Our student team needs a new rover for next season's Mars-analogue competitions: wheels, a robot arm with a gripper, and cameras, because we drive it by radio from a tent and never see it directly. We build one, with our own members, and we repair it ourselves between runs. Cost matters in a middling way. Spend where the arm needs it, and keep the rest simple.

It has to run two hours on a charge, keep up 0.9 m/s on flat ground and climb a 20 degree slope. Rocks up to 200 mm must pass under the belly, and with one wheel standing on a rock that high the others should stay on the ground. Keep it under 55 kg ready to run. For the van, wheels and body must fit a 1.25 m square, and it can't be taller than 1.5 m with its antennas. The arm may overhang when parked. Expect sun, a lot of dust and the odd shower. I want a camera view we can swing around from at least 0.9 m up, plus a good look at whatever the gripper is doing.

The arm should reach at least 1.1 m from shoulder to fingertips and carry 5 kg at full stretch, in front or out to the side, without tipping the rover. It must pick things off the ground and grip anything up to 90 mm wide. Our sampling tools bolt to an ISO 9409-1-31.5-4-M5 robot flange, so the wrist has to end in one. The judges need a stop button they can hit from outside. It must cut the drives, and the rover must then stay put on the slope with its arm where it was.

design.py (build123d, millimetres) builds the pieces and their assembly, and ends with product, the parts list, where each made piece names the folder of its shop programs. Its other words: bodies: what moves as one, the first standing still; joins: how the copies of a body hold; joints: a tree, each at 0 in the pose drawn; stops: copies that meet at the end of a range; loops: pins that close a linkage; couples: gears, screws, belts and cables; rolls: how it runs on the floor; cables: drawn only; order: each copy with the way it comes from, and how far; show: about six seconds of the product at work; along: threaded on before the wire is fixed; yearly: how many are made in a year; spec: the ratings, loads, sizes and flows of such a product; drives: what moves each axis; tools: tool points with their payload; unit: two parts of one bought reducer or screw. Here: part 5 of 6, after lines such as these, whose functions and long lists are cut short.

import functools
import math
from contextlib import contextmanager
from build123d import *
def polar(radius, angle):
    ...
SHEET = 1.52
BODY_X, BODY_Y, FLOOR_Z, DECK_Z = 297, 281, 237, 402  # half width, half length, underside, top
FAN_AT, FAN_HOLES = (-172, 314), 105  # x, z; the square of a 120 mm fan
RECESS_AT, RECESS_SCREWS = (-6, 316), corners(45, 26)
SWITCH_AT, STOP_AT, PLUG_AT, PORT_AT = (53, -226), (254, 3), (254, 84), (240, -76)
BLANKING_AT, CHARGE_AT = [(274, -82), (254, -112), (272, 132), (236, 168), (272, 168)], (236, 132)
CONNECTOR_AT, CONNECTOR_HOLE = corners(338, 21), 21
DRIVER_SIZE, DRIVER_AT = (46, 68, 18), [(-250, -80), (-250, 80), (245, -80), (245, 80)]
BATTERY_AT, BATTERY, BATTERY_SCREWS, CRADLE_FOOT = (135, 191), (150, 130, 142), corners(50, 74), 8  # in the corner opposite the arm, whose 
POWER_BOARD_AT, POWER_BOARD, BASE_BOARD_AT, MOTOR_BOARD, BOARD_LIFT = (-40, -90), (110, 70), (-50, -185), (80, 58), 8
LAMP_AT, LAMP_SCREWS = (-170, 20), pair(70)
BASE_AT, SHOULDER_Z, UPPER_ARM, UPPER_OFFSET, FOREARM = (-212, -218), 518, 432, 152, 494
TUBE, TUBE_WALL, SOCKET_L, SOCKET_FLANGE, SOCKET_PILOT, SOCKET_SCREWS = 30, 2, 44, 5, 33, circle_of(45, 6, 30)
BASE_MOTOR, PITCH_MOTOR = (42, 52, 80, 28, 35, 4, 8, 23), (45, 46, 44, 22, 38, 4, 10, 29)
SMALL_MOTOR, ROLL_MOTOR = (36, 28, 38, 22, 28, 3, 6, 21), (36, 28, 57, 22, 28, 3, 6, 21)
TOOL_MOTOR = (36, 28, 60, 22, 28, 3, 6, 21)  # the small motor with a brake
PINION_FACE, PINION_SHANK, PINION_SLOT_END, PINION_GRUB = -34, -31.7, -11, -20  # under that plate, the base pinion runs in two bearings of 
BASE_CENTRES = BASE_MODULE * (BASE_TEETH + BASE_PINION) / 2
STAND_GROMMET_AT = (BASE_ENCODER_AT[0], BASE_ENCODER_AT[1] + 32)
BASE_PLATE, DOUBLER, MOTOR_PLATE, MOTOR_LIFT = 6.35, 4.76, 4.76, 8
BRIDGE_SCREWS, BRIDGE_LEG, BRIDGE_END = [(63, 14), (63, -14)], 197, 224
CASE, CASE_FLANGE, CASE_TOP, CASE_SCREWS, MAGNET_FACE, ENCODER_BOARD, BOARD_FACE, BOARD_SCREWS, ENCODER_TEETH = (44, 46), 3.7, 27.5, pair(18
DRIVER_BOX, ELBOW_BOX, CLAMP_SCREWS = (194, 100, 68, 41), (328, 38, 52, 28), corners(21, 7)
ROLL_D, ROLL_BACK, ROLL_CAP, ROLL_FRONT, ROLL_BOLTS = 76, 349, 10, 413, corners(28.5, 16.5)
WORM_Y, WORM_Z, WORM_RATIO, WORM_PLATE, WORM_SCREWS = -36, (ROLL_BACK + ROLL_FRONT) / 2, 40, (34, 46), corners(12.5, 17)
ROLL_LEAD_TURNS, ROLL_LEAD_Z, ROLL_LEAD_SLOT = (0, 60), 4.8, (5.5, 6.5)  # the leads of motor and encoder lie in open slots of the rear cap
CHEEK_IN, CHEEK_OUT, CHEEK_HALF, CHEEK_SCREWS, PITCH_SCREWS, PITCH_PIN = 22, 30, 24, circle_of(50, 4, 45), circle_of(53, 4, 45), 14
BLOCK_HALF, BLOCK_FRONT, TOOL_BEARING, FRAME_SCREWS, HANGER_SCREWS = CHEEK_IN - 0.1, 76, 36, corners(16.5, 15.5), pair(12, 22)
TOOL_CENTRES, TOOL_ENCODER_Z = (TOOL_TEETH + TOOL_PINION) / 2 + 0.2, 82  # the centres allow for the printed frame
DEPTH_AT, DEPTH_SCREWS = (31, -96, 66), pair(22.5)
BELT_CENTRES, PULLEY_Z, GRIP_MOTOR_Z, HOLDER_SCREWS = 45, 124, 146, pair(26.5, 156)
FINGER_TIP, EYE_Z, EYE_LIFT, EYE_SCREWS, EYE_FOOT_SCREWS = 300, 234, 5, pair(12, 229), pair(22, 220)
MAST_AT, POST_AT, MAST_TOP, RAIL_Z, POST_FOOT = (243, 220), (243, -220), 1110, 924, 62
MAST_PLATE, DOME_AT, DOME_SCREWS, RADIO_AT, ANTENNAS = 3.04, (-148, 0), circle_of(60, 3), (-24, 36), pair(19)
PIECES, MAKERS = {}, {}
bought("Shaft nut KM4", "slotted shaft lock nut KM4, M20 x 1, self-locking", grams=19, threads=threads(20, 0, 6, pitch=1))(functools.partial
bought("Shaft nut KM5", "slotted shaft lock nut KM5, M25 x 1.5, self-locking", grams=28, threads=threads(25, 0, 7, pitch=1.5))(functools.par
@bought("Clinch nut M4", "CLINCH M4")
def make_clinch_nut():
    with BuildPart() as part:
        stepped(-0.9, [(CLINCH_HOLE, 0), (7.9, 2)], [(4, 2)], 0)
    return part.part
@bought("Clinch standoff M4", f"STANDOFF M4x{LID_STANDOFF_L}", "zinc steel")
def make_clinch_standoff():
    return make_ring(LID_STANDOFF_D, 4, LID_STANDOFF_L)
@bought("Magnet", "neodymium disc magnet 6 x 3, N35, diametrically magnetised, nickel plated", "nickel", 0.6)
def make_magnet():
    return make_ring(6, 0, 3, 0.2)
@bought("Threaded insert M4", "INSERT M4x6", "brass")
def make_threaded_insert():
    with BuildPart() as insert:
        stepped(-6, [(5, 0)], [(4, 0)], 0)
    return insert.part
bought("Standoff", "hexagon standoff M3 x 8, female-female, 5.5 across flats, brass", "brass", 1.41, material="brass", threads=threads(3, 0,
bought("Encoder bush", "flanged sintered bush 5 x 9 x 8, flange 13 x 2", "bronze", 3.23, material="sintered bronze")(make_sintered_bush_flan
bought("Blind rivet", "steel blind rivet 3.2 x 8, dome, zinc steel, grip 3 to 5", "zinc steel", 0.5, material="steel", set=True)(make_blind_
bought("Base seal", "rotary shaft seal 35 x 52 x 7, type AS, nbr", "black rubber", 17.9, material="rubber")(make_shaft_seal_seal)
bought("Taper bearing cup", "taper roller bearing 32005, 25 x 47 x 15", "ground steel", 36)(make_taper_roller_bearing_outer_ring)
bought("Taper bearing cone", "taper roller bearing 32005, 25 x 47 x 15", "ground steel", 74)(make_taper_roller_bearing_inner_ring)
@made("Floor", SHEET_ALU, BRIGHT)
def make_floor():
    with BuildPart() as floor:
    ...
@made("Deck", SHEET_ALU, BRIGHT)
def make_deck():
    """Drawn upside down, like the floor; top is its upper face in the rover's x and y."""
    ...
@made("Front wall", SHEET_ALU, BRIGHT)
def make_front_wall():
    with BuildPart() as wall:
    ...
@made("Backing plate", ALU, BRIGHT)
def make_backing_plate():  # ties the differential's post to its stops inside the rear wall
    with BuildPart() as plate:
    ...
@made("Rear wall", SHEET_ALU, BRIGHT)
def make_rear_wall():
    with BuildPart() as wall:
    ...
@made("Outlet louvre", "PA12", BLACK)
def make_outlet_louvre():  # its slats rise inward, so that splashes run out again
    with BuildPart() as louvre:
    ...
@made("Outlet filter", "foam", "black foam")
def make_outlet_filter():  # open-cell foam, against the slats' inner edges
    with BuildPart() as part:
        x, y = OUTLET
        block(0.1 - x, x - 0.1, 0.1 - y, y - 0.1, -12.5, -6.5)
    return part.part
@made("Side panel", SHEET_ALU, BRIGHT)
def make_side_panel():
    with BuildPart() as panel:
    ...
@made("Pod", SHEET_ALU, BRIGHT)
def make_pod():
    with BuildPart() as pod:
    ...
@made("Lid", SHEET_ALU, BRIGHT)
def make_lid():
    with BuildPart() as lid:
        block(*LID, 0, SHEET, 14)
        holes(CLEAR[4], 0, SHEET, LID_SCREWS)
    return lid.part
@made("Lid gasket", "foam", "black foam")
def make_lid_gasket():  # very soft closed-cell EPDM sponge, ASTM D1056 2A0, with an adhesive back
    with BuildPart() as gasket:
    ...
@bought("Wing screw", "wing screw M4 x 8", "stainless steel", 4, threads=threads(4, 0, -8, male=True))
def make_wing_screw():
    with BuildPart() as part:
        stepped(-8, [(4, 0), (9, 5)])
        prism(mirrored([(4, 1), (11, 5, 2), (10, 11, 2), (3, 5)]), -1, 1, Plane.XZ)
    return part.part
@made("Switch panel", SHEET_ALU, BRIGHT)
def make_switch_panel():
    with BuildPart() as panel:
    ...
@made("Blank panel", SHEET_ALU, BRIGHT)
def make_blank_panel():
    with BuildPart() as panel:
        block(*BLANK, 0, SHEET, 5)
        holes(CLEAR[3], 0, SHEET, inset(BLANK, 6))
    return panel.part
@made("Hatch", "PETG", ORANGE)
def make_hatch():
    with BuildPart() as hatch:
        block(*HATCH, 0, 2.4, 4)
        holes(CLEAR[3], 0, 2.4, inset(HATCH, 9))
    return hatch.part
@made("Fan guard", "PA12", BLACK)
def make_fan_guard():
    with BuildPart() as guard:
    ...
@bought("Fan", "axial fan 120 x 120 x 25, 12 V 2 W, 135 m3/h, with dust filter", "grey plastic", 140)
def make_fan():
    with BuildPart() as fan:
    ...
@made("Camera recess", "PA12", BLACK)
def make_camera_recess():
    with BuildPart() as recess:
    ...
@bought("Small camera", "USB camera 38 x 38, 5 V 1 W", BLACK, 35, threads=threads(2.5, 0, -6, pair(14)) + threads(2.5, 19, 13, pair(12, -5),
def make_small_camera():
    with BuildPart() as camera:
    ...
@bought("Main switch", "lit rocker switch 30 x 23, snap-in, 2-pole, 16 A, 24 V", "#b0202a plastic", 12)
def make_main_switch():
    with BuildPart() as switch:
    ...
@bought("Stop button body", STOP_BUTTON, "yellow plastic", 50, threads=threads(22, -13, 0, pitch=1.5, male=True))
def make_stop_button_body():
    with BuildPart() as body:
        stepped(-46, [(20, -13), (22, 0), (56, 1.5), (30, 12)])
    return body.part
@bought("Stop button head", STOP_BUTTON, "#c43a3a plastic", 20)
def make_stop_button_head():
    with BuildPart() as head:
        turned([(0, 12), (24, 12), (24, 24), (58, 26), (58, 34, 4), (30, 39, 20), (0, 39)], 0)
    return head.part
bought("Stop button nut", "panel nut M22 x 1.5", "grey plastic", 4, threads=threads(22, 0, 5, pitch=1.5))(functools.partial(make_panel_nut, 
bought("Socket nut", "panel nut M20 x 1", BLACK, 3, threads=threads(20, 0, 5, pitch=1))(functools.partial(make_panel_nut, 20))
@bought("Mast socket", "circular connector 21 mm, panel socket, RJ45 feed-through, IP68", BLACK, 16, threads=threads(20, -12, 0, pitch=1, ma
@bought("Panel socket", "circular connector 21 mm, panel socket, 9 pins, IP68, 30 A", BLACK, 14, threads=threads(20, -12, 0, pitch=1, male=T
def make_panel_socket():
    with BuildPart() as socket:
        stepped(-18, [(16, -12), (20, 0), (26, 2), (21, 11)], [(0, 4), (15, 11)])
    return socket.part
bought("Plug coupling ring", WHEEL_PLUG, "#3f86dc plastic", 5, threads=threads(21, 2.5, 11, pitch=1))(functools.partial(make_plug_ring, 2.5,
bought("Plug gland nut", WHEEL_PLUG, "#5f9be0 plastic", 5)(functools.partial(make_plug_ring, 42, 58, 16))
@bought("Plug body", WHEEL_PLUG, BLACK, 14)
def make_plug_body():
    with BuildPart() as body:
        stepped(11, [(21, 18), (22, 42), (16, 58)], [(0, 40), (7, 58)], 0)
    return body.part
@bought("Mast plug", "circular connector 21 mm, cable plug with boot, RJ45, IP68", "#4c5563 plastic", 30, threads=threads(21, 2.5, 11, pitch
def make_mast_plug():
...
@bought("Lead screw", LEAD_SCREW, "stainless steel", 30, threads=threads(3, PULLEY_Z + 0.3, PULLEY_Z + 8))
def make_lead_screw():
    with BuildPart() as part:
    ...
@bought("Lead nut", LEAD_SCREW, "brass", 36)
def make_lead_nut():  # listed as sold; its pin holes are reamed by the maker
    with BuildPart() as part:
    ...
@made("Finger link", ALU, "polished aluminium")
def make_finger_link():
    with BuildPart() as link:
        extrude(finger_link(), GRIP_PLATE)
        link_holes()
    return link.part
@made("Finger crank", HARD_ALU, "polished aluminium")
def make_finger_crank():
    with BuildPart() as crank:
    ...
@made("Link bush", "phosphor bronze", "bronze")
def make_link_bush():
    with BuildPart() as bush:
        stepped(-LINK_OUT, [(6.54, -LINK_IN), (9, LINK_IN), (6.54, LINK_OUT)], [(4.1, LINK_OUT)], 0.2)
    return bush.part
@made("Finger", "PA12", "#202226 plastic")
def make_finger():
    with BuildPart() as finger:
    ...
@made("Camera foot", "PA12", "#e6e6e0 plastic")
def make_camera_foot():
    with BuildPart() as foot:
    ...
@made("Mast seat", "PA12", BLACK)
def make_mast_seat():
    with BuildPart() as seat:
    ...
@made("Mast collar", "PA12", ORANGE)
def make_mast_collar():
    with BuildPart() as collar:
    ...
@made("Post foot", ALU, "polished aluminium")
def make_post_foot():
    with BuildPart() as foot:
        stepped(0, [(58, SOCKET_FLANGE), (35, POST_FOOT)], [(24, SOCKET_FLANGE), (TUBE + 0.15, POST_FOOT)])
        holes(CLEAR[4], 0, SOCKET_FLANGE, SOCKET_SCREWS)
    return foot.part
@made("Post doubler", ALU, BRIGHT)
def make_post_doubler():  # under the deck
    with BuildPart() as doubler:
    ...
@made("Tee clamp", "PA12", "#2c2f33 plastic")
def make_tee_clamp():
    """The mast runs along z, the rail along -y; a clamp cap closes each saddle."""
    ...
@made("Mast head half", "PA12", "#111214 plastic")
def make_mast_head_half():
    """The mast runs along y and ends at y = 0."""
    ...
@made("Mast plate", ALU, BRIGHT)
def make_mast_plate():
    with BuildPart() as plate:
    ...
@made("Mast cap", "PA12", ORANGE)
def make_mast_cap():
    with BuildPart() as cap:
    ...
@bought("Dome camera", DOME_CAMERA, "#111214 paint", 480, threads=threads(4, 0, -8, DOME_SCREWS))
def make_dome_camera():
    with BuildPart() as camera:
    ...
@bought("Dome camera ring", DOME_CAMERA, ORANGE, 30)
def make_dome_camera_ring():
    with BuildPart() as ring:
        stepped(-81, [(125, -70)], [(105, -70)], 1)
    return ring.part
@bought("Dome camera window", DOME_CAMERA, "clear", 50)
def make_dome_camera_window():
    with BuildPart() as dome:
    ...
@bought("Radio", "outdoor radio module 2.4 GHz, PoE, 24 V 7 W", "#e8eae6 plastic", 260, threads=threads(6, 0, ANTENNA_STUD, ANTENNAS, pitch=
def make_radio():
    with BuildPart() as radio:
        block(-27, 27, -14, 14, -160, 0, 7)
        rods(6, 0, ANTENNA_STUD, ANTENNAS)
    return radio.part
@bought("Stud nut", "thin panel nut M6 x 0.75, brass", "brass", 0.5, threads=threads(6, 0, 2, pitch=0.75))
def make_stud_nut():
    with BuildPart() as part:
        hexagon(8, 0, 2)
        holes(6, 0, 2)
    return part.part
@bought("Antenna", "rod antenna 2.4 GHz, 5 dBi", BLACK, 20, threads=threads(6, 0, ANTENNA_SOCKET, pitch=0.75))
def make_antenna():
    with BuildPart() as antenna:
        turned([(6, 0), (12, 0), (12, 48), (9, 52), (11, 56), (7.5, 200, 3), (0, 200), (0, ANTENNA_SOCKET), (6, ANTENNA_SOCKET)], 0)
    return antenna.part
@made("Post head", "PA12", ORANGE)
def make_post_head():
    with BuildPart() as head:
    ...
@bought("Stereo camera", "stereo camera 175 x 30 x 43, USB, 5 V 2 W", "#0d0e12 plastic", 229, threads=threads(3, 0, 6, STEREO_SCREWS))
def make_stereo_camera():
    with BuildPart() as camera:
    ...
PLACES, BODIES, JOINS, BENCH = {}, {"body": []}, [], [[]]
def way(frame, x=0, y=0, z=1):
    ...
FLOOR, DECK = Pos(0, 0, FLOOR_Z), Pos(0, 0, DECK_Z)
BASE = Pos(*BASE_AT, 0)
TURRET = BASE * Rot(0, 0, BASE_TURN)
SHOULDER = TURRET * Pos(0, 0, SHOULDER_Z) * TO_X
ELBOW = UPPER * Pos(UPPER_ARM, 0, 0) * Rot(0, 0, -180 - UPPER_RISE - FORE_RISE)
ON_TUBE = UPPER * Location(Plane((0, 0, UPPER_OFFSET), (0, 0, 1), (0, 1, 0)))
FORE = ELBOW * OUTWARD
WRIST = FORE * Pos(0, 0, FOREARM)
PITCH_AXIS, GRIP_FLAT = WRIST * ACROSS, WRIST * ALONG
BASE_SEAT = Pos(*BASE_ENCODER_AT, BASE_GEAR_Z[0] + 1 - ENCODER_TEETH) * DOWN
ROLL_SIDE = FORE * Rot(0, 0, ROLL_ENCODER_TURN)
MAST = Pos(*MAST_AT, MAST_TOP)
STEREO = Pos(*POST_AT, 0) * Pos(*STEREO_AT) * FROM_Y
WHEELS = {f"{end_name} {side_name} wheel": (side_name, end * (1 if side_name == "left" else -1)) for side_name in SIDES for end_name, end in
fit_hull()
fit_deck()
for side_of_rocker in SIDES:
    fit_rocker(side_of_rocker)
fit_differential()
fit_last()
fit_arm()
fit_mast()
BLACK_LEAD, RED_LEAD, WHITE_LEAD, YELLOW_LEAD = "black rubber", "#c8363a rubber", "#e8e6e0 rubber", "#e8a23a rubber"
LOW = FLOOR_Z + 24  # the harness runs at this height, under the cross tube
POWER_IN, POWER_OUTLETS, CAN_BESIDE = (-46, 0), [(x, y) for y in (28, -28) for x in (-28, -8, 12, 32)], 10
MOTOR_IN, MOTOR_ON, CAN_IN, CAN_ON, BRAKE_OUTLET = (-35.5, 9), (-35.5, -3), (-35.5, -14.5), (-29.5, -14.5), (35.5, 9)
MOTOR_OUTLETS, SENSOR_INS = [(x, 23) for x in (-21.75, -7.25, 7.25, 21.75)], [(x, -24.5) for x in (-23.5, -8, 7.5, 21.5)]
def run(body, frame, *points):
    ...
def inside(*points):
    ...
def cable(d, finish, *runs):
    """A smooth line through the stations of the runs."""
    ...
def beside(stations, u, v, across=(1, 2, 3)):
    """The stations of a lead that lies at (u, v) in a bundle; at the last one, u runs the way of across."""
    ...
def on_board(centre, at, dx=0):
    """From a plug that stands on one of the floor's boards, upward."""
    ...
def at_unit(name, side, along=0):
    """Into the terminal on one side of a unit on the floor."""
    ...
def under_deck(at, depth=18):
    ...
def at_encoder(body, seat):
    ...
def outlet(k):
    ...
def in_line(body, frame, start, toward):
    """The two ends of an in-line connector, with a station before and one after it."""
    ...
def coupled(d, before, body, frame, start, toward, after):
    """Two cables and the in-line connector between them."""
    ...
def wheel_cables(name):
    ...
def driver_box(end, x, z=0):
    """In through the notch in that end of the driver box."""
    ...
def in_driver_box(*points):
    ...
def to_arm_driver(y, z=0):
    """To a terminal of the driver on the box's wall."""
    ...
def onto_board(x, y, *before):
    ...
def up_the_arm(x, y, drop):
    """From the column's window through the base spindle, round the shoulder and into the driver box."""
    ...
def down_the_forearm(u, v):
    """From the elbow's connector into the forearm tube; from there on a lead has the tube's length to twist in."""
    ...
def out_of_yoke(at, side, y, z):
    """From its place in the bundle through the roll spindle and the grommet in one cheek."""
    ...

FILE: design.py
def camera_lead(port, x, y, drop, notch, aside):
    """From the hub to the forearm in one length, beside the loom and its connector."""
    floor = inside((-214, 186 + port, LOW), (-206 + port / 3, 140 + port, LOW + 10), (-192 + port / 3, 60, LOW + 14), (-120, -100 + port / 3, LOW + 22), (-118, -150 + port / 3, LOW + 20))
    return at_unit("USB hub", RIGHT_SIDE, port)[::-1] + floor + up_the_arm(x, y, drop) + driver_box(1, *notch)[::-1] + beside(LOOM[2:] + ELBOW_PLUG[1:3], aside, 9, way(FORE))


def service_loop(aside):
    """Over the wrist, and down beside the gripper: the slack for the whole of pitch and tool roll."""
    return (run("yoke", WRIST, (46 + aside, 22, -42 - aside)), run("hand", WRIST, (38 + aside, 58, 0), (44 + aside, 68, 56)),
            run("tool", WRIST, *((x + aside, y, z) for x, y, z in ((70, 46, 104), (94, -2, 122), (98, -38, 150), (86, -10, 180)))))


def out_of_roll_cap(turn):
    """A lead that stays on the forearm lies outside the bundle."""
    return down_the_forearm(*polar(8.9, turn)) + run("forearm", FORE * Rot(0, 0, turn) * Pos(0, 0, ROLL_BACK), (8.6, 0, -30), (8, 0, -12), (8, 0, -4), (10.6, 0, 2.3), (17, 0, ROLL_LEAD_Z), (28, 0, ROLL_LEAD_Z), (ROLL_D / 2 + 3, 0, ROLL_LEAD_Z))


def encoder_leads(*runs):
    """A signal lead and its return, side by side."""
    return [cable(2, finish, beside([station for stations in runs for station in stations], side, 0)) for finish, side in ((YELLOW_LEAD, 1), (BLACK_LEAD, -1))]


def to_elbow_driver(x):
    """From the elbow's driver out of the box's notch, and away from the tube: the elbow's bridge swings close by."""
    return run("upper arm", ELBOW_BOX_AT, (x, 5, -3.5), (x, 13, -0.5), (x, ELBOW_BOX[2] / 2 - 2, 3), (x, ELBOW_BOX[2] / 2 + 7, 13))


ELBOW_BOX_AT = ON_TUBE * Pos(0, ELBOW_BOX[0], 0) * Rot(0, 180, 0) * Pos(0, 0, TUBE / 2 + ELBOW_BOX[3] - 9)
FRONT_SIDE, REAR_SIDE, LEFT_SIDE, RIGHT_SIDE = (0, -1), (0, 1), (1, 0), (-1, 0)
BATTERY_FACE = BATTERY_AT[1] - BATTERY[1] / 2
GRIP_MOTOR_END, TOOL_MOTOR_END, ROLL_MOTOR_END = GRIP_MOTOR_Z + sum(SMALL_MOTOR[1:3]), BLOCK_FRONT - sum(TOOL_MOTOR[1:3]), WORM_PLATE[1] + sum(ROLL_MOTOR[1:3])
BASE_MOTOR_CAP = DECK_Z + BASE_PLATE + MOTOR_LIFT + PINION_FACE - sum(BASE_MOTOR[1:3]) + 3.5
LOOM_LOOP = [(-51, 262, -51), (-57, 255, -91), (-42, 253, -129), (-7, 257, -145), (25, 266, -131), (35, 280, -101), (20, 287, -72), (-16, 288, -55)]  # it hangs under the upper arm: the slack for the whole of the elbow's range
LOOM = driver_box(1, -3, -1)[::-1] + run("upper arm", ON_TUBE, (-10, 268, 39), (-26, 284, 17), (-46, 278, -16), *LOOM_LOOP)
ELBOW_LOOP = [(0, 22, -3), (0, 29, 7), (0, 33, 17), (4, 34, 52), (24, 25, 62), (42, 16, 48), (44, 12, 21), (46, 13, 9), (53, 13, -1)]  # the elbow motor's lead hangs from its box, outside the bridge's swing: the slack for the whole range
ELBOW_PLUG = in_line("forearm", FORE, (92, -142, 26), (37, -122, 31))
CABLES = [
    # 25.2 V from the battery, and the stop circuit
    cable(6, RED_LEAD, inside((112, BATTERY_FACE, LOW + 20), (108, 106, LOW + 20), (76, 86, LOW + 8)), at_unit("Contactor", LEFT_SIDE)),
    cable(6, RED_LEAD, at_unit("Contactor", FRONT_SIDE)[::-1], inside((-30, 4, LOW + 12), (-76, -50, LOW + 28)), on_board(POWER_BOARD_AT, (POWER_IN[0], -3.6))[::-1]),
    cable(6, BLACK_LEAD, inside((130, BATTERY_FACE, LOW + 20), (124, 102, LOW + 20), (70, 62, LOW + 18), (-10, 6, LOW + 20), (-70, -44, LOW + 22)), on_board(POWER_BOARD_AT, (POWER_IN[0], 3.6))[::-1]),
    cable(2.5, RED_LEAD, inside((112, BATTERY_FACE, LOW + 40), (104, 110, LOW + 40), (-20, 90, LOW + 42), (-76, 58, LOW + 10)), at_unit("Coil fuse", LEFT_SIDE)),
    cable(2.5, RED_LEAD, at_unit("Coil fuse", FRONT_SIDE)[::-1], inside((-120, -22, LOW + 10), (-70, -70, 335), (36, -190, 352)), under_deck((SWITCH_AT[0] - 5, SWITCH_AT[1]), 18.5)),
    cable(2.5, RED_LEAD, under_deck((SWITCH_AT[0] + 5, SWITCH_AT[1]), 18.5)[::-1], inside((120, -170, 350), (225, -45, 350)), inside((STOP_AT[0], -28, 364), (STOP_AT[0], STOP_AT[1] - 10, 364))),
    cable(2.5, RED_LEAD, inside((STOP_AT[0], STOP_AT[1] + 10, 364), (STOP_AT[0] - 8, 36, 360), (150, 76, 320), (60, 72, LOW + 6)), at_unit("Contactor", LEFT_SIDE, -16)),
    cable(2.5, BLACK_LEAD, at_unit("Contactor", LEFT_SIDE, 16)[::-1], inside((80, 98, LOW - 2), (124, 108, LOW), (130, BATTERY_FACE, LOW))),
    cable(5, BLACK_LEAD, under_deck(CHARGE_AT, 20)[::-1], inside((222, 112, 335), (186, 106, 310), (156, 110, LOW + 42), (150, BATTERY_FACE, LOW + 42))),
    # fused branches; those to a wheel's driver hold the CAN pair too
    cable(5, BLACK_LEAD, outlet(4), inside((-90, -128, LOW + 16), (-190, -96, LOW)), at_unit(DRIVER_AT[0], LEFT_SIDE)),
    cable(5, BLACK_LEAD, outlet(0), inside((-95, -45, LOW + 20), (-190, 10, LOW)), at_unit(DRIVER_AT[1], FRONT_SIDE)),
    cable(5, BLACK_LEAD, outlet(7), inside((18, -124, LOW + 18), (80, -134, LOW), (170, -116, LOW - 6)), at_unit(DRIVER_AT[2], RIGHT_SIDE, -10)),
    cable(5, BLACK_LEAD, outlet(3), inside((16, -48, LOW + 18), (120, -22, LOW + 12), (222, -4, LOW + 8)), at_unit(DRIVER_AT[3], FRONT_SIDE)),
    cable(4, BLACK_LEAD, outlet(1), inside((-30, -70, LOW + 24), (30, -80, LOW + 12)), at_unit("Converter 12 V", RIGHT_SIDE, -14)),
    cable(4, BLACK_LEAD, outlet(2), inside((-22, -42, LOW + 16), (-18, -6, LOW)), at_unit("Converter 5 V", RIGHT_SIDE, -10)),
    cable(5, BLACK_LEAD, outlet(6), inside((-44, -142, LOW + 20), (-76, -166, LOW + 18)), on_board(BASE_BOARD_AT, MOTOR_IN)[::-1]),
    # 12 V, 5 V and data
    cable(4, BLACK_LEAD, at_unit("Converter 12 V", RIGHT_SIDE, 16)[::-1], inside((20, -34, LOW + 6), (-40, 20, LOW), (-46, 90, LOW)), at_unit("Computer", FRONT_SIDE, -10)),
    cable(4, BLACK_LEAD, at_unit("Converter 12 V", REAR_SIDE, 10)[::-1], at_unit("Network switch", FRONT_SIDE, -20)),
    cable(3, RED_LEAD, at_unit("Converter 12 V", FRONT_SIDE, -20)[::-1], inside((60, -200, LOW - 8), (-20, -250, LOW - 4), (-80, 14 - BODY_Y, 266), (FAN_AT[0] + 60, 14 - BODY_Y, 268))),

    cable(4, BLACK_LEAD, at_unit("Converter 5 V", RIGHT_SIDE, 10)[::-1], inside((-50, 34, LOW - 12), (-110, 100, LOW - 10)), at_unit("USB hub", FRONT_SIDE)),
    cable(4, BLACK_LEAD, at_unit("Computer", RIGHT_SIDE, 5)[::-1], at_unit("USB hub", LEFT_SIDE)),
    cable(5, "#2f63b8 rubber", at_unit("Computer", FRONT_SIDE, -20)[::-1], inside((-52, 96, LOW + 20), (-20, 46, LOW + 42), (50, 48, LOW + 16)), at_unit("Network switch", RIGHT_SIDE, 22)),
    cable(5, WHITE_LEAD, at_unit("Network switch", LEFT_SIDE, 0)[::-1], inside((236, 42, 280), (252, 76, 325)), under_deck(PLUG_AT)),
    cable(4, BLACK_LEAD, at_unit("Computer", FRONT_SIDE, -30)[::-1], inside((-58, 60, LOW + 14), (0, -20, LOW + 26), (190, -64, 310)), under_deck(PORT_AT)),
    cable(4, BLACK_LEAD, at_unit("USB hub", LEFT_SIDE, -30)[::-1], inside((-104, 140, LOW + 4), (-96, 0, LOW + 22), (-30, -160, 305), (RECESS_AT[0], -215, RECESS_AT[1]), (RECESS_AT[0], 40 - BODY_Y - SHEET, RECESS_AT[1]))),
    cable(3, YELLOW_LEAD, at_unit("Computer", FRONT_SIDE, -44)[::-1], inside((-66, 20, LOW), (-42, -46, LOW + 14)), on_board(POWER_BOARD_AT, POWER_OUTLETS[1], CAN_BESIDE)[::-1]),
    cable(3, YELLOW_LEAD, on_board(POWER_BOARD_AT, POWER_OUTLETS[6], CAN_BESIDE), inside((-28, -140, LOW + 24), (-74, -190, LOW + 20)), on_board(BASE_BOARD_AT, CAN_IN)[::-1]),
    # wheels
    *(cable(6, BLACK_LEAD, at_unit(at, (math.copysign(1, at[0]), 0), -math.copysign(24, at[1]))[::-1], inside((math.copysign(315, at[0]), math.copysign(42, at[1]), 285), (math.copysign(334, at[0]), math.copysign(36, at[1]), 335)),
            under_deck([math.copysign(u, v) for u, v in zip(CONNECTOR_AT[0], at)])) for at in DRIVER_AT),
    *(lead for name in WHEELS for lead in wheel_cables(name)),
    # base axis and lamp
    *(cable(d, finish, on_board(BASE_BOARD_AT, at), inside((-100, -152 + x, LOW + 14), (-200, -150 + x, LOW)), run("body", BASE * Pos(x - BASE_CENTRES, 0, BASE_MOTOR_CAP), (14, 56, 0), (0, 32, 0), (0, BASE_MOTOR[0] / 2 - 4.2, 0)))
      for d, finish, at, x in ((4, BLACK_LEAD, MOTOR_OUTLETS[0], 2.5), (3, WHITE_LEAD, BRAKE_OUTLET, -2.5))),
    cable(4, BLACK_LEAD, on_board(BASE_BOARD_AT, SENSOR_INS[0]), inside((-96, -196, 330), (*STAND_GROMMET_AT, 372), (*STAND_GROMMET_AT, DECK_Z - 8), (*STAND_GROMMET_AT, DECK_Z + 1)), run("body", BASE_SEAT, (0, -28, 9), (0, -ENCODER_BOARD[1] / 2, BOARD_FACE - 1.5))),
    cable(3, RED_LEAD, on_board(BASE_BOARD_AT, MOTOR_OUTLETS[1]), inside((-110, -120, LOW + 24), (-160, -10, LOW + 6), (*LAMP_AT, FLOOR_Z + 14), (*LAMP_AT, FLOOR_Z + 6), (*LAMP_AT, FLOOR_Z - 3))),
    # arm: supply and CAN run through the motor board to the shoulder's driver, and on to the elbow's
    cable(5, RED_LEAD, on_board(POWER_BOARD_AT, POWER_OUTLETS[5], 2.5), inside((-66, -132, LOW + 30)), up_the_arm(3, -3.4, -6), onto_board(MOTOR_IN[0], MOTOR_IN[1] - 2.5, (-16, -6, 24))),
    cable(5, BLACK_LEAD, on_board(POWER_BOARD_AT, POWER_OUTLETS[5], -2.5), inside((-72, -136, LOW + 26)), up_the_arm(-3, -3.4, 0), onto_board(MOTOR_IN[0], MOTOR_IN[1] + 2.5, (-20, -2, 24))),
    cable(4, "#3a3d44 rubber", on_board(POWER_BOARD_AT, POWER_OUTLETS[5], CAN_BESIDE), inside((-58, -130, LOW + 36)), up_the_arm(0, 0.6, 5), onto_board(*CAN_IN, (-18, -16, 24))),
    cable(5, BLACK_LEAD, onto_board(*MOTOR_ON, (-20, 2, 24))[::-1], to_arm_driver(6, 5)),
    cable(3, YELLOW_LEAD, onto_board(*CAN_ON, (-16, -8, 18))[::-1], to_arm_driver(6, -5)),
    cable(7, BLACK_LEAD, run("turret", TURRET, (-19, -21, SHOULDER_Z - 6), (-18, -42, 498), (4, -78, 470), (60, -100, 462), (130, -92, 470), (178, -58, 500)),
          run("upper arm", ON_TUBE, (34, 20, 44), (24, 70, 28), (12, 120, 42)), driver_box(-1, 6.2, 3), to_arm_driver(-6, 4)),
    cable(4, WHITE_LEAD, run("turret", TURRET, (-4, 0, SHOULDER_Z - 23), (-4, -2.5, SHOULDER_Z - 31), (-4, -14, 480), (10, -48, 490), (42, -70, 484), (84, -72, 466), (120, -66, 490)),
          run("upper arm", ON_TUBE, (-12, 10, 52), (4, 70, 34), (6, 120, 40)), driver_box(-1, 5.6, -3), to_arm_driver(-6, -4)),
    *encoder_leads(at_encoder("turret", SHOULDER * Pos(0, 0, BRIDGE_END))[::-1], run("turret", TURRET, (215, -42, 555)), run("upper arm", ON_TUBE, (40, 70, 30), (58, 112, 40), (20, 134, 42)), driver_box(-1, 1.5, -7.5), to_arm_driver(-16, -4)),
    cable(5, BLACK_LEAD, to_arm_driver(14)[::-1], driver_box(1, 7, 2)[::-1], run("upper arm", ON_TUBE, (26, 258, 22), (22, 268, -20)), run("upper arm", ELBOW_BOX_AT, (0, -ELBOW_BOX[2] / 2 - 12, 0), (0, 4 - ELBOW_BOX[2] / 2, -3))),
    *coupled(6, run("upper arm", ELBOW_BOX_AT, *ELBOW_LOOP), "forearm", FORE, (78, -91, 24), (15, -82, 24), run("forearm", FORE, (-10, -68, 14), (-17, -44, 3), (-19, -21, 0))),
    *encoder_leads(to_elbow_driver(-6), run("upper arm", ELBOW_BOX_AT, (-18, 40, 30), (-60, 50, 36)), run("forearm", FORE, (225, -30, -60)), at_encoder("forearm", ELBOW * Rot(0, 0, -90) * Pos(0, 0, BRIDGE_END))),
    cable(4, WHITE_LEAD, to_elbow_driver(6), run("upper arm", ELBOW_BOX_AT, (12, 42, 38), (36, 42, 58), (70, 30, 48)), run("forearm", FORE, (44, -102, 4), (-6, -84, 26), (-15, -36, 38), (-9, -10, 40), (-4, 0, 30), (-4, 0, 23))),
    # the wrist loom: from the motor board's sockets to the connector under the elbow
    *(cable(3, BLACK_LEAD, in_driver_box((x, y, 0), (x, y, 8), (0.6 * x - 1, y + 1, 18)), LOOM[:1]) for x, y in MOTOR_OUTLETS),
    cable(3, BLACK_LEAD, in_driver_box((*BRAKE_OUTLET, 0), (BRAKE_OUTLET[0] - 2, 10, 6), (14, 18, 16)), LOOM[:1]),
    *(cable(3, YELLOW_LEAD, in_driver_box((x, y, 0), (x, y + 1, 8), (0.8 * x, y + 10, 17), (x / 2, 4, 21)), LOOM[:1]) for x, y in SENSOR_INS),
    cable(13, BLACK_LEAD, LOOM, ELBOW_PLUG[:2]),
    cable(22, BLACK_LEAD, ELBOW_PLUG[1:3]),
    # from there, side by side through the forearm to wrist and gripper
    cable(3, BLACK_LEAD, out_of_roll_cap(ROLL_LEAD_TURNS[0]), run("forearm", FORE, (104, -14, 352), (144, -26, 356), (153, -32, 371), (143, WORM_Y, WORM_Z - 1), (ROLL_MOTOR_END, WORM_Y, WORM_Z))),
    *encoder_leads(out_of_roll_cap(ROLL_LEAD_TURNS[1]), run("forearm", FORE, (52, 76, 358), (82, 98, 378)), at_encoder("forearm", ROLL_SIDE * ROLL_SEAT.location)),
    cable(6, BLACK_LEAD, out_of_yoke((-4, 0), -1, -3, 0), run("yoke", WRIST, (-80, 14, -42), (-136, 26, -38), (-158, 16, -20), (-148, 4, -4), (PITCH_FACE - sum(PITCH_MOTOR[1:3]), 0, 0))),
    *encoder_leads(out_of_yoke((4.8, 1.4), 1, -3, -2.5), at_encoder("yoke", PITCH_AXIS * Pos(0, 0, CHEEK_OUT + 6))),
    cable(4, WHITE_LEAD, out_of_yoke((-1.9, 4.6), -1, 2.5, 3), run("yoke", WRIST, (-52, 16, -42), (-56, 46, -36)), run("hand", WRIST, (-40, 68, -14), (-14, 75, TOOL_MOTOR_END + 3.5), (0, TOOL_CENTRES + 26, TOOL_MOTOR_END + 3.5), (0, TOOL_CENTRES + TOOL_MOTOR[0] / 2 - 4.2, TOOL_MOTOR_END + 3.5))),
    *encoder_leads(out_of_yoke((1.1, -0.2), -1, 3, -2.5), run("yoke", WRIST, (-62, 24, -46)), run("hand", WRIST, (-84, 48, 0), (-116, 36, 38), (-126, 8, 62)), at_encoder("hand", WRIST * TOOL_SEAT.location)),
    cable(5, BLACK_LEAD, out_of_yoke((-0.6, -4.4), 1, 3.4, 1.8), *service_loop(0), run("tool", WRIST, (48, 40, 198), (17, BELT_CENTRES + 4, GRIP_MOTOR_END - 4))),
    cable(4, BLACK_LEAD, camera_lead(-10, 3.9, 2.8, 9, (2.5, 6.8), 11), out_of_yoke((2.1, 4.5), 1, 2, -3.4)[2:], *service_loop(5), run("tool", WRIST, (56, 40, 206), (19, 46, EYE_Z - 12))),
    cable(4, BLACK_LEAD, camera_lead(10, -3.9, 2.8, 13, (6, -4), -11), out_of_yoke((3.9, -3.2), 1, -2.4, 3)[2:], run("yoke", WRIST, (76, -14, -46)),
          run("hand", WRIST, (98, -40, 4), (104, DEPTH_AT[1] + 20, DEPTH_AT[2] - 4), (92, DEPTH_AT[1] + 2, DEPTH_AT[2] + 12), (DEPTH_AT[0] + 45, DEPTH_AT[1], DEPTH_AT[2] + 12))),
    # mast
    cable(5, WHITE_LEAD, inside((*PLUG_AT, DECK_Z + 60), (*PLUG_AT, DECK_Z + 88), (244, 122, 528), (226, 196, 570), (222, 238, 680), (220, 250, 860), (MAST_AT[0] + RADIO_AT[0], MAST_AT[1] + RADIO_AT[1], MAST_TOP - 160))),
    cable(4, WHITE_LEAD, at_unit("Network switch", REAR_SIDE, 36)[::-1], run("body", FLOOR * Pos(*MAST_AT, SHEET), (-36, -112, 16), (-8, -76, 12), (0, -26, 11), (0, -12, 11), (0, -3, 17), (0, 0, 32), (0, 0, 60)),
          run("body", MAST, (0, 0, -30), (0, 0, 2), (-10, 0, 18), (-40, 0, 22), (DOME_AT[0] + 40, 0, 22), (DOME_AT[0] + 9, 0, 18), (*DOME_AT, 4), (*DOME_AT, -4))),
    cable(4, BLACK_LEAD, run("body", STEREO, (-40, 0, 0), (-40, 4, -20)), run("body", Pos(*POST_AT, 0), (-62, 14, 940), (-40, 10, 982), (-8, 3, 978), (0, 0, POST_TOP + 4), (0, 0, POST_TOP - 30), (0, 0, DECK_Z + 10), (0, 0, DECK_Z - 20), (-24, 16, 330)),
          inside((40, -110, LOW + 34), (-70, -10, LOW + 26), (-108, 150, LOW + 12)), at_unit("USB hub", LEFT_SIDE, -15)),
]

if __name__ == "__main__":
    piece = {name: MAKERS[name]() for name in PLACES}
    assembly = Compound(children=[
        *[at * piece["Floor"] for at in PLACES["Floor"]],  # Floor
        *[at * piece["Grommet 8"] for at in PLACES["Grommet 8"]],  # Grommet 8
        *[at * piece["Computer"] for at in PLACES["Computer"]],  # Computer
        *[at * piece["Button screw M4x8, thread lock"] for at in PLACES["Button screw M4x8, thread lock"]],  # Button screw M4x8, thread lock
        *[at * piece["Network switch"] for at in PLACES["Network switch"]],  # Network switch
        *[at * piece["USB hub"] for at in PLACES["USB hub"]],  # USB hub
        *[at * piece["Contactor"] for at in PLACES["Contactor"]],  # Contactor
        *[at * piece["Coil fuse"] for at in PLACES["Coil fuse"]],  # Coil fuse
        *[at * piece["Converter 12 V"] for at in PLACES["Converter 12 V"]],  # Converter 12 V
        *[at * piece["Converter 5 V"] for at in PLACES["Converter 5 V"]],  # Converter 5 V
        *[at * piece["Motor driver"] for at in PLACES["Motor driver"]],  # Motor driver
        *[at * piece["Standoff"] for at in PLACES["Standoff"]],  # Standoff
        *[at * piece["Button screw M3x5, thread lock"] for at in PLACES["Button screw M3x5, thread lock"]],  # Button screw M3x5, thread lock
        *[at * piece["Power board"] for at in PLACES["Power board"]],  # Power board
        *[at * piece["Motor board"] for at in PLACES["Motor board"]],  # Motor board
        *[at * piece["Status lamp"] for at in PLACES["Status lamp"]],  # Status lamp
        *[at * piece["Mast seat"] for at in PLACES["Mast seat"]],  # Mast seat
        *[at * piece["Tapping screw 3.5x13"] for at in PLACES["Tapping screw 3.5x13"]],  # Tapping screw 3.5x13
        *[at * piece["Side panel"] for at in PLACES["Side panel"]],  # Side panel
        *[at * piece["Blind rivet"] for at in PLACES["Blind rivet"]],  # Blind rivet
        *[at * piece["Pod"] for at in PLACES["Pod"]],  # Pod
        *[at * piece["Clinch nut M4"] for at in PLACES["Clinch nut M4"]],  # Clinch nut M4
        *[at * piece["Front wall"] for at in PLACES["Front wall"]],  # Front wall
        *[at * piece["Fan"] for at in PLACES["Fan"]],  # Fan
        *[at * piece["Fan guard"] for at in PLACES["Fan guard"]],  # Fan guard
        *[at * piece["Button screw M4x40, thread lock"] for at in PLACES["Button screw M4x40, thread lock"]],  # Button screw M4x40, thread lock
        *[at * piece["Lock nut M4"] for at in PLACES["Lock nut M4"]],  # Lock nut M4
        *[at * piece["Camera recess"] for at in PLACES["Camera recess"]],  # Camera recess
        *[at * piece["Tapping screw 2.9x9.5"] for at in PLACES["Tapping screw 2.9x9.5"]],  # Tapping screw 2.9x9.5
        *[at * piece["Small camera"] for at in PLACES["Small camera"]],  # Small camera
        *[at * piece["Cap screw M2.5x6, thread lock"] for at in PLACES["Cap screw M2.5x6, thread lock"]],  # Cap screw M2.5x6, thread lock
        *[at * piece["Rear wall"] for at in PLACES["Rear wall"]],  # Rear wall
        *[at * piece["Outlet louvre"] for at in PLACES["Outlet louvre"]],  # Outlet louvre
        *[at * piece["Outlet filter"] for at in PLACES["Outlet filter"]],  # Outlet filter
        *[at * piece["Differential post"] for at in PLACES["Differential post"]],  # Differential post
        *[at * piece["Backing plate"] for at in PLACES["Backing plate"]],  # Backing plate
        *[at * piece["Button screw M4x12, thread lock"] for at in PLACES["Button screw M4x12, thread lock"]],  # Button screw M4x12, thread lock
        *[at * piece["Spacer 16x35"] for at in PLACES["Spacer 16x35"]],  # Spacer 16x35
        *[at * piece["Cap screw M8x55, thread lock"] for at in PLACES["Cap screw M8x55, thread lock"]],  # Cap screw M8x55, thread lock
        *[at * piece["Lock nut M8"] for at in PLACES["Lock nut M8"]],  # Lock nut M8
        *[at * piece["Deck"] for at in PLACES["Deck"]],  # Deck
        *[at * piece["Clinch standoff M4"] for at in PLACES["Clinch standoff M4"]],  # Clinch standoff M4
        *[at * piece["Panel socket"] for at in PLACES["Panel socket"]],  # Panel socket
        *[at * piece["Mast socket"] for at in PLACES["Mast socket"]],  # Mast socket
        *[at * piece["Service port"] for at in PLACES["Service port"]],  # Service port
        *[at * piece["Charging socket"] for at in PLACES["Charging socket"]],  # Charging socket
        *[at * piece["Socket nut"] for at in PLACES["Socket nut"]],  # Socket nut
        *[at * piece["Stop button body"] for at in PLACES["Stop button body"]],  # Stop button body
        *[at * piece["Stop button head"] for at in PLACES["Stop button head"]],  # Stop button head
        *[at * piece["Stop button nut"] for at in PLACES["Stop button nut"]],  # Stop button nut
        *[at * piece["Blanking plug"] for at in PLACES["Blanking plug"]],  # Blanking plug
        *[at * piece["Grommet 18"] for at in PLACES["Grommet 18"]],  # Grommet 18
        *[at * piece["Grommet 10"] for at in PLACES["Grommet 10"]],  # Grommet 10
        *[at * piece["Mast collar"] for at in PLACES["Mast collar"]],  # Mast collar
        *[at * piece["Tapping screw 3.5x9.5"] for at in PLACES["Tapping screw 3.5x9.5"]],  # Tapping screw 3.5x9.5
        *[at * piece["Post foot"] for at in PLACES["Post foot"]],  # Post foot
        *[at * piece["Post doubler"] for at in PLACES["Post doubler"]],  # Post doubler
        *[at * piece["Cap screw M4x16, thread lock"] for at in PLACES["Cap screw M4x16, thread lock"]],  # Cap screw M4x16, thread lock
        *[at * piece["Cap screw M4x12, thread lock"] for at in PLACES["Cap screw M4x12, thread lock"]],  # Cap screw M4x12, thread lock
        *[at * piece["Base plate"] for at in PLACES["Base plate"]],  # Base plate
        *[at * piece["Arm doubler"] for at in PLACES["Arm doubler"]],  # Arm doubler
        *[at * piece["Cap screw M6x25, thread lock"] for at in PLACES["Cap screw M6x25, thread lock"]],  # Cap screw M6x25, thread lock
        *[at * piece["Lock nut M6"] for at in PLACES["Lock nut M6"]],  # Lock nut M6
        *[at * piece["Base housing"] for at in PLACES["Base housing"]],  # Base housing
        *[at * piece["Cap screw M5x25, thread lock"] for at in PLACES["Cap screw M5x25, thread lock"]],  # Cap screw M5x25, thread lock
        *[at * piece["Spacer 10x8"] for at in PLACES["Spacer 10x8"]],  # Spacer 10x8
        *[at * piece["Cap screw M5x35, thread lock"] for at in PLACES["Cap screw M5x35, thread lock"]],  # Cap screw M5x35, thread lock
        *[at * piece["Lock nut M5"] for at in PLACES["Lock nut M5"]],  # Lock nut M5
        *[at * piece["Taper bearing cup"] for at in PLACES["Taper bearing cup"]],  # Taper bearing cup
        *[at * piece["Taper bearing cone"] for at in PLACES["Taper bearing cone"]],  # Taper bearing cone
        *[at * piece["Base seal"] for at in PLACES["Base seal"]],  # Base seal
        *[at * piece["Base spindle"] for at in PLACES["Base spindle"]],  # Base spindle
        *[at * piece["Grease shield"] for at in PLACES["Grease shield"]],  # Grease shield
        *[at * piece["Shaft nut KM5"] for at in PLACES["Shaft nut KM5"]],  # Shaft nut KM5
        *[at * piece["Base column"] for at in PLACES["Base column"]],  # Base column
        *[at * piece["Column foot"] for at in PLACES["Column foot"]],  # Column foot
        *[at * piece["Spacer 8x8"] for at in PLACES["Spacer 8x8"]],  # Spacer 8x8
        *[at * piece["Pinion housing"] for at in PLACES["Pinion housing"]],  # Pinion housing
        *[at * piece["Bearing 6902 outer ring"] for at in PLACES["Bearing 6902 outer ring"]],  # Bearing 6902 outer ring
        *[at * piece["Bearing 6902 inner ring"] for at in PLACES["Bearing 6902 inner ring"]],  # Bearing 6902 inner ring
        *[at * piece["Base pinion"] for at in PLACES["Base pinion"]],  # Base pinion
        *[at * piece["Base motor plate"] for at in PLACES["Base motor plate"]],  # Base motor plate
        *[at * piece["Base motor"] for at in PLACES["Base motor"]],  # Base motor
        *[at * piece["Base motor shaft"] for at in PLACES["Base motor shaft"]],  # Base motor shaft
        *[at * piece["Cap screw M4x45, thread lock"] for at in PLACES["Cap screw M4x45, thread lock"]],  # Cap screw M4x45, thread lock
        *[at * piece["Set screw M3x3, thread lock"] for at in PLACES["Set screw M3x3, thread lock"]],  # Set screw M3x3, thread lock
        *[at * piece["Cap screw M4x18, thread lock"] for at in PLACES["Cap screw M4x18, thread lock"]],  # Cap screw M4x18, thread lock
        *[at * piece["Encoder stand"] for at in PLACES["Encoder stand"]],  # Encoder stand
        *[at * piece["Encoder bush"] for at in PLACES["Encoder bush"]],  # Encoder bush
        *[at * piece["Encoder shaft"] for at in PLACES["Encoder shaft"]],  # Encoder shaft
        *[at * piece["Magnet"] for at in PLACES["Magnet"]],  # Magnet
        *[at * piece["Base encoder gear"] for at in PLACES["Base encoder gear"]],  # Base encoder gear
        *[at * piece["Encoder case"] for at in PLACES["Encoder case"]],  # Encoder case

        *[at * piece["Encoder board"] for at in PLACES["Encoder board"]],  # Encoder board
        *[at * piece["Tapping screw 2.2x6.5"] for at in PLACES["Tapping screw 2.2x6.5"]],  # Tapping screw 2.2x6.5
        *[at * piece["Encoder lid"] for at in PLACES["Encoder lid"]],  # Encoder lid
        *[at * piece["Switch panel"] for at in PLACES["Switch panel"]],  # Switch panel
        *[at * piece["Main switch"] for at in PLACES["Main switch"]],  # Main switch
        *[at * piece["Hatch"] for at in PLACES["Hatch"]],  # Hatch
        *[at * piece["Blank panel"] for at in PLACES["Blank panel"]],  # Blank panel
        *[at * piece["Tapping screw 2.9x6.5"] for at in PLACES["Tapping screw 2.9x6.5"]],  # Tapping screw 2.9x6.5
        *[at * piece["Pivot housing"] for at in PLACES["Pivot housing"]],  # Pivot housing
        *[at * piece["Bearing 6004 outer ring"] for at in PLACES["Bearing 6004 outer ring"]],  # Bearing 6004 outer ring
        *[at * piece["Bearing 6004 inner ring"] for at in PLACES["Bearing 6004 inner ring"]],  # Bearing 6004 inner ring
        *[at * piece["Pivot shaft"] for at in PLACES["Pivot shaft"]],  # Pivot shaft
        *[at * piece["Pivot spacer"] for at in PLACES["Pivot spacer"]],  # Pivot spacer
        *[at * piece["Shaft nut KM4"] for at in PLACES["Shaft nut KM4"]],  # Shaft nut KM4
        *[at * piece["Button screw M4x10, thread lock"] for at in PLACES["Button screw M4x10, thread lock"]],  # Button screw M4x10, thread lock
        *[at * piece["Rocker clamp"] for at in PLACES["Rocker clamp"]],  # Rocker clamp
        *[at * piece["Countersunk screw M5x16, thread lock"] for at in PLACES["Countersunk screw M5x16, thread lock"]],  # Countersunk screw M5x16, thread lock
        *[at * piece["Rocker beam"] for at in PLACES["Rocker beam"]],  # Rocker beam
        *[at * piece["Beam stub"] for at in PLACES["Beam stub"]],  # Beam stub
        *[at * piece["Spacer 10x38"] for at in PLACES["Spacer 10x38"]],  # Spacer 10x38
        *[at * piece["Wheel motor case"] for at in PLACES["Wheel motor case"]],  # Wheel motor case
        *[at * piece["Wheel motor output"] for at in PLACES["Wheel motor output"]],  # Wheel motor output
        *[at * piece["Drive axle"] for at in PLACES["Drive axle"]],  # Drive axle
        *[at * piece["Outer hub cover"] for at in PLACES["Outer hub cover"]],  # Outer hub cover
        *[at * piece["Button screw M4x20, thread lock"] for at in PLACES["Button screw M4x20, thread lock"]],  # Button screw M4x20, thread lock
        *[at * piece["Rim"] for at in PLACES["Rim"]],  # Rim
        *[at * piece["Inner hub cover"] for at in PLACES["Inner hub cover"]],  # Inner hub cover
        *[at * piece["Tyre"] for at in PLACES["Tyre"]],  # Tyre
        *[at * piece["Bearing 6905 outer ring"] for at in PLACES["Bearing 6905 outer ring"]],  # Bearing 6905 outer ring
        *[at * piece["Bearing 6905 inner ring"] for at in PLACES["Bearing 6905 inner ring"]],  # Bearing 6905 inner ring
        *[at * piece["Tapping screw 3.5x16"] for at in PLACES["Tapping screw 3.5x16"]],  # Tapping screw 3.5x16
        *[at * piece["Rim ring"] for at in PLACES["Rim ring"]],  # Rim ring
        *[at * piece["Axle stub"] for at in PLACES["Axle stub"]],  # Axle stub
        *[at * piece["Axle flange"] for at in PLACES["Axle flange"]],  # Axle flange
        *[at * piece["Countersunk screw M5x10, thread lock"] for at in PLACES["Countersunk screw M5x10, thread lock"]],  # Countersunk screw M5x10, thread lock
        *[at * piece["Axle grommet"] for at in PLACES["Axle grommet"]],  # Axle grommet
        *[at * piece["Fork crown"] for at in PLACES["Fork crown"]],  # Fork crown
        *[at * piece["Fork blade"] for at in PLACES["Fork blade"]],  # Fork blade
        *[at * piece["Button screw M5x16, thread lock"] for at in PLACES["Button screw M5x16, thread lock"]],  # Button screw M5x16, thread lock
        *[at * piece["Axle cap"] for at in PLACES["Axle cap"]],  # Axle cap
        *[at * piece["Button screw M4x16, thread lock"] for at in PLACES["Button screw M4x16, thread lock"]],  # Button screw M4x16, thread lock
        *[at * piece["Button screw M5x55, thread lock"] for at in PLACES["Button screw M5x55, thread lock"]],  # Button screw M5x55, thread lock
        *[at * piece["Link blade"] for at in PLACES["Link blade"]],  # Link blade
        *[at * piece["Countersunk screw M5x60, thread lock"] for at in PLACES["Countersunk screw M5x60, thread lock"]],  # Countersunk screw M5x60, thread lock
        *[at * piece["Cable tie"] for at in PLACES["Cable tie"]],  # Cable tie
        *[at * piece["Cross tube"] for at in PLACES["Cross tube"]],  # Cross tube
        *[at * piece["Differential strip"] for at in PLACES["Differential strip"]],  # Differential strip
        *[at * piece["Differential hub"] for at in PLACES["Differential hub"]],  # Differential hub
        *[at * piece["Spacer 10x18"] for at in PLACES["Spacer 10x18"]],  # Spacer 10x18
        *[at * piece["Rod end housing"] for at in PLACES["Rod end housing"]],  # Rod end housing
        *[at * piece["Rod end ball"] for at in PLACES["Rod end ball"]],  # Rod end ball
        *[at * piece["Link rod"] for at in PLACES["Link rod"]],  # Link rod
        *[at * piece["Thin nut M6"] for at in PLACES["Thin nut M6"]],  # Thin nut M6
        *[at * piece["Button screw M5x30, thread lock"] for at in PLACES["Button screw M5x30, thread lock"]],  # Button screw M5x30, thread lock
        *[at * piece["Large washer M6"] for at in PLACES["Large washer M6"]],  # Large washer M6
        *[at * piece["Cap screw M6x12, thread lock"] for at in PLACES["Cap screw M6x12, thread lock"]],  # Cap screw M6x12, thread lock
        *[at * piece["Spacer 10x6"] for at in PLACES["Spacer 10x6"]],  # Spacer 10x6
        *[at * piece["Button screw M5x40, thread lock"] for at in PLACES["Button screw M5x40, thread lock"]],  # Button screw M5x40, thread lock
        *[at * piece["Mast tube"] for at in PLACES["Mast tube"]],  # Mast tube
        *[at * piece["Battery cradle"] for at in PLACES["Battery cradle"]],  # Battery cradle
        *[at * piece["Threaded insert M4"] for at in PLACES["Threaded insert M4"]],  # Threaded insert M4
        *[at * piece["Battery"] for at in PLACES["Battery"]],  # Battery
        *[at * piece["Lid"] for at in PLACES["Lid"]],  # Lid
        *[at * piece["Lid gasket"] for at in PLACES["Lid gasket"]],  # Lid gasket
        *[at * piece["Wing screw"] for at in PLACES["Wing screw"]],  # Wing screw
        *[at * piece["Plug coupling ring"] for at in PLACES["Plug coupling ring"]],  # Plug coupling ring
        *[at * piece["Plug body"] for at in PLACES["Plug body"]],  # Plug body
        *[at * piece["Plug gland nut"] for at in PLACES["Plug gland nut"]],  # Plug gland nut
        *[at * piece["Mast plug"] for at in PLACES["Mast plug"]],  # Mast plug
        *[at * piece["Base gear"] for at in PLACES["Base gear"]],  # Base gear
        *[at * piece["Cap screw M5x12, thread lock"] for at in PLACES["Cap screw M5x12, thread lock"]],  # Cap screw M5x12, thread lock
        *[at * piece["Joint disc"] for at in PLACES["Joint disc"]],  # Joint disc
        *[at * piece["Joint plate"] for at in PLACES["Joint plate"]],  # Joint plate
        *[at * piece["Gusset"] for at in PLACES["Gusset"]],  # Gusset
        *[at * piece["Cap screw M4x30, thread lock"] for at in PLACES["Cap screw M4x30, thread lock"]],  # Cap screw M4x30, thread lock
        *[at * piece["Gearbox case"] for at in PLACES["Gearbox case"]],  # Gearbox case
        *[at * piece["Gearbox input"] for at in PLACES["Gearbox input"]],  # Gearbox input
        *[at * piece["Gearbox output"] for at in PLACES["Gearbox output"]],  # Gearbox output
        *[at * piece["Countersunk screw M4x14, thread lock"] for at in PLACES["Countersunk screw M4x14, thread lock"]],  # Countersunk screw M4x14, thread lock
        *[at * piece["Wave generator"] for at in PLACES["Wave generator"]],  # Wave generator
        *[at * piece["Large washer M4"] for at in PLACES["Large washer M4"]],  # Large washer M4
        *[at * piece["Reducer housing"] for at in PLACES["Reducer housing"]],  # Reducer housing
        *[at * piece["Output bearing outer ring"] for at in PLACES["Output bearing outer ring"]],  # Output bearing outer ring
        *[at * piece["Output bearing inner ring"] for at in PLACES["Output bearing inner ring"]],  # Output bearing inner ring
        *[at * piece["Output cone"] for at in PLACES["Output cone"]],  # Output cone
        *[at * piece["Tube socket"] for at in PLACES["Tube socket"]],  # Tube socket
        *[at * piece["Dowel pin 2x8"] for at in PLACES["Dowel pin 2x8"]],  # Dowel pin 2x8
        *[at * piece["Cap screw M4x14, thread lock"] for at in PLACES["Cap screw M4x14, thread lock"]],  # Cap screw M4x14, thread lock
        *[at * piece["Output spacer"] for at in PLACES["Output spacer"]],  # Output spacer
        *[at * piece["Flexspline"] for at in PLACES["Flexspline"]],  # Flexspline
        *[at * piece["Cap screw M5x40, class 12.9, thread lock"] for at in PLACES["Cap screw M5x40, class 12.9, thread lock"]],  # Cap screw M5x40, class 12.9, thread lock
        *[at * piece["Reducer O-ring"] for at in PLACES["Reducer O-ring"]],  # Reducer O-ring
        *[at * piece["Circular spline"] for at in PLACES["Circular spline"]],  # Circular spline
        *[at * piece["Cap screw M4x25, thread lock"] for at in PLACES["Cap screw M4x25, thread lock"]],  # Cap screw M4x25, thread lock
        *[at * piece["Shoulder bridge"] for at in PLACES["Shoulder bridge"]],  # Shoulder bridge
        *[at * piece["Cap screw M3x16, thread lock"] for at in PLACES["Cap screw M3x16, thread lock"]],  # Cap screw M3x16, thread lock
        *[at * piece["Magnet stem"] for at in PLACES["Magnet stem"]],  # Magnet stem
        *[at * piece["Turret cap"] for at in PLACES["Turret cap"]],  # Turret cap
        *[at * piece["Button screw M3x10, thread lock"] for at in PLACES["Button screw M3x10, thread lock"]],  # Button screw M3x10, thread lock
        *[at * piece["Gearbox sleeve"] for at in PLACES["Gearbox sleeve"]],  # Gearbox sleeve
        *[at * piece["Brake body"] for at in PLACES["Brake body"]],  # Brake body
        *[at * piece["Brake rotor"] for at in PLACES["Brake rotor"]],  # Brake rotor
        *[at * piece["Button screw M3x30, thread lock"] for at in PLACES["Button screw M3x30, thread lock"]],  # Button screw M3x30, thread lock
        *[at * piece["Motor adapter"] for at in PLACES["Motor adapter"]],  # Motor adapter
        *[at * piece["Junction lid"] for at in PLACES["Junction lid"]],  # Junction lid
        *[at * piece["Shoulder brake housing"] for at in PLACES["Shoulder brake housing"]],  # Shoulder brake housing
        *[at * piece["Joint motor stator"] for at in PLACES["Joint motor stator"]],  # Joint motor stator
        *[at * piece["Joint motor rotor"] for at in PLACES["Joint motor rotor"]],  # Joint motor rotor
        *[at * piece["Button screw M3x8, thread lock"] for at in PLACES["Button screw M3x8, thread lock"]],  # Button screw M3x8, thread lock
        *[at * piece["Cap screw M4x50, thread lock"] for at in PLACES["Cap screw M4x50, thread lock"]],  # Cap screw M4x50, thread lock
        *[at * piece["Upper arm tube"] for at in PLACES["Upper arm tube"]],  # Upper arm tube
        *[at * piece["Cap screw M4x20, thread lock"] for at in PLACES["Cap screw M4x20, thread lock"]],  # Cap screw M4x20, thread lock
        *[at * piece["Elbow bridge"] for at in PLACES["Elbow bridge"]],  # Elbow bridge
        *[at * piece["Elbow brake housing"] for at in PLACES["Elbow brake housing"]],  # Elbow brake housing
        *[at * piece["Driver box"] for at in PLACES["Driver box"]],  # Driver box
        *[at * piece["Arm driver"] for at in PLACES["Arm driver"]],  # Arm driver
        *[at * piece["Button screw M3x6, thread lock"] for at in PLACES["Button screw M3x6, thread lock"]],  # Button screw M3x6, thread lock
        *[at * piece["Driver box lid"] for at in PLACES["Driver box lid"]],  # Driver box lid
        *[at * piece["Clamp cap"] for at in PLACES["Clamp cap"]],  # Clamp cap
        *[at * piece["Tapping screw 3.5x19"] for at in PLACES["Tapping screw 3.5x19"]],  # Tapping screw 3.5x19
        *[at * piece["Elbow box"] for at in PLACES["Elbow box"]],  # Elbow box
        *[at * piece["Elbow box lid"] for at in PLACES["Elbow box lid"]],  # Elbow box lid
        *[at * piece["Forearm tube"] for at in PLACES["Forearm tube"]],  # Forearm tube
        *[at * piece["Worm housing"] for at in PLACES["Worm housing"]],  # Worm housing
        *[at * piece["Worm cover"] for at in PLACES["Worm cover"]],  # Worm cover
        *[at * piece["Bearing 71800 outer ring"] for at in PLACES["Bearing 71800 outer ring"]],  # Bearing 71800 outer ring
        *[at * piece["Bearing 71800 inner ring"] for at in PLACES["Bearing 71800 inner ring"]],  # Bearing 71800 inner ring
        *[at * piece["Worm"] for at in PLACES["Worm"]],  # Worm
        *[at * piece["Worm motor plate"] for at in PLACES["Worm motor plate"]],  # Worm motor plate
        *[at * piece["Roll motor"] for at in PLACES["Roll motor"]],  # Roll motor
        *[at * piece["Roll motor shaft"] for at in PLACES["Roll motor shaft"]],  # Roll motor shaft
        *[at * piece["Tapping screw 2.9x19"] for at in PLACES["Tapping screw 2.9x19"]],  # Tapping screw 2.9x19
        *[at * piece["Roll front cap"] for at in PLACES["Roll front cap"]],  # Roll front cap
        *[at * piece["Bearing 6805 outer ring"] for at in PLACES["Bearing 6805 outer ring"]],  # Bearing 6805 outer ring
        *[at * piece["Bearing 6805 inner ring"] for at in PLACES["Bearing 6805 inner ring"]],  # Bearing 6805 inner ring
        *[at * piece["Roll spindle"] for at in PLACES["Roll spindle"]],  # Roll spindle
        *[at * piece["Worm wheel"] for at in PLACES["Worm wheel"]],  # Worm wheel
        *[at * piece["Dowel pin 5x8"] for at in PLACES["Dowel pin 5x8"]],  # Dowel pin 5x8
        *[at * piece["Roll rear cap"] for at in PLACES["Roll rear cap"]],  # Roll rear cap
        *[at * piece["Cap screw M4x60, thread lock"] for at in PLACES["Cap screw M4x60, thread lock"]],  # Cap screw M4x60, thread lock
        *[at * piece["Roll encoder bracket"] for at in PLACES["Roll encoder bracket"]],  # Roll encoder bracket
        *[at * piece["Tapping screw 2.9x13"] for at in PLACES["Tapping screw 2.9x13"]],  # Tapping screw 2.9x13
        *[at * piece["Roll encoder wheel"] for at in PLACES["Roll encoder wheel"]],  # Roll encoder wheel
        *[at * piece["Wrist yoke"] for at in PLACES["Wrist yoke"]],  # Wrist yoke
        *[at * piece["Grommet 20"] for at in PLACES["Grommet 20"]],  # Grommet 20
        *[at * piece["Roll ring gear"] for at in PLACES["Roll ring gear"]],  # Roll ring gear
        *[at * piece["Countersunk screw M3x12, thread lock"] for at in PLACES["Countersunk screw M3x12, thread lock"]],  # Countersunk screw M3x12, thread lock
        *[at * piece["Cap screw M5x16, thread lock"] for at in PLACES["Cap screw M5x16, thread lock"]],  # Cap screw M5x16, thread lock
        *[at * piece["Loom grommet"] for at in PLACES["Loom grommet"]],  # Loom grommet
        *[at * piece["Pitch block"] for at in PLACES["Pitch block"]],  # Pitch block
        *[at * piece["Large washer M8"] for at in PLACES["Large washer M8"]],  # Large washer M8
        *[at * piece["Bearing 6804 outer ring"] for at in PLACES["Bearing 6804 outer ring"]],  # Bearing 6804 outer ring
        *[at * piece["Bearing 6804 inner ring"] for at in PLACES["Bearing 6804 inner ring"]],  # Bearing 6804 inner ring
        *[at * piece["Bearing sleeve"] for at in PLACES["Bearing sleeve"]],  # Bearing sleeve
        *[at * piece["Wrist frame"] for at in PLACES["Wrist frame"]],  # Wrist frame
        *[at * piece["Tool motor"] for at in PLACES["Tool motor"]],  # Tool motor
        *[at * piece["Tool motor shaft"] for at in PLACES["Tool motor shaft"]],  # Tool motor shaft
        *[at * piece["Tool pinion"] for at in PLACES["Tool pinion"]],  # Tool pinion
        *[at * piece["Set screw M3x4, thread lock"] for at in PLACES["Set screw M3x4, thread lock"]],  # Set screw M3x4, thread lock
        *[at * piece["Tool encoder gear"] for at in PLACES["Tool encoder gear"]],  # Tool encoder gear
        *[at * piece["Tool spindle"] for at in PLACES["Tool spindle"]],  # Tool spindle
        *[at * piece["Dowel pin 5x10"] for at in PLACES["Dowel pin 5x10"]],  # Dowel pin 5x10
        *[at * piece["Tool gear"] for at in PLACES["Tool gear"]],  # Tool gear
        *[at * piece["Countersunk screw M3x16, thread lock"] for at in PLACES["Countersunk screw M3x16, thread lock"]],  # Countersunk screw M3x16, thread lock
        *[at * piece["Cap screw M8x16, thread lock"] for at in PLACES["Cap screw M8x16, thread lock"]],  # Cap screw M8x16, thread lock
        *[at * piece["Bearing 6803 outer ring"] for at in PLACES["Bearing 6803 outer ring"]],  # Bearing 6803 outer ring
        *[at * piece["Bearing 6803 inner ring"] for at in PLACES["Bearing 6803 inner ring"]],  # Bearing 6803 inner ring
        *[at * piece["Pitch shaft"] for at in PLACES["Pitch shaft"]],  # Pitch shaft
        *[at * piece["Pitch motor flange"] for at in PLACES["Pitch motor flange"]],  # Pitch motor flange
        *[at * piece["Pitch motor"] for at in PLACES["Pitch motor"]],  # Pitch motor
        *[at * piece["Pitch motor shaft"] for at in PLACES["Pitch motor shaft"]],  # Pitch motor shaft
        *[at * piece["Countersunk screw M4x12, thread lock"] for at in PLACES["Countersunk screw M4x12, thread lock"]],  # Countersunk screw M4x12, thread lock
        *[at * piece["Dowel pin 4x36"] for at in PLACES["Dowel pin 4x36"]],  # Dowel pin 4x36
        *[at * piece["Pitch cap"] for at in PLACES["Pitch cap"]],  # Pitch cap
        *[at * piece["Camera hanger"] for at in PLACES["Camera hanger"]],  # Camera hanger
        *[at * piece["Depth camera"] for at in PLACES["Depth camera"]],  # Depth camera
        *[at * piece["Depth camera window"] for at in PLACES["Depth camera window"]],  # Depth camera window
        *[at * piece["Tool adapter"] for at in PLACES["Tool adapter"]],  # Tool adapter
        *[at * piece["Button screw M5x12, thread lock"] for at in PLACES["Button screw M5x12, thread lock"]],  # Button screw M5x12, thread lock
        *[at * piece["Gripper collar"] for at in PLACES["Gripper collar"]],  # Gripper collar
        *[at * piece["Gripper body"] for at in PLACES["Gripper body"]],  # Gripper body
        *[at * piece["Cap screw M3x10, thread lock"] for at in PLACES["Cap screw M3x10, thread lock"]],  # Cap screw M3x10, thread lock
        *[at * piece["Thrust block"] for at in PLACES["Thrust block"]],  # Thrust block
        *[at * piece["Bearing 726A outer ring"] for at in PLACES["Bearing 726A outer ring"]],  # Bearing 726A outer ring
        *[at * piece["Bearing 726A inner ring"] for at in PLACES["Bearing 726A inner ring"]],  # Bearing 726A inner ring
        *[at * piece["Bearing retainer"] for at in PLACES["Bearing retainer"]],  # Bearing retainer
        *[at * piece["Lead screw"] for at in PLACES["Lead screw"]],  # Lead screw
        *[at * piece["Lead nut"] for at in PLACES["Lead nut"]],  # Lead nut
        *[at * piece["Gripper plate"] for at in PLACES["Gripper plate"]],  # Gripper plate
        *[at * piece["Countersunk screw M3x8, thread lock"] for at in PLACES["Countersunk screw M3x8, thread lock"]],  # Countersunk screw M3x8, thread lock
        *[at * piece["Grip motor holder"] for at in PLACES["Grip motor holder"]],  # Grip motor holder
        *[at * piece["Grip motor"] for at in PLACES["Grip motor"]],  # Grip motor
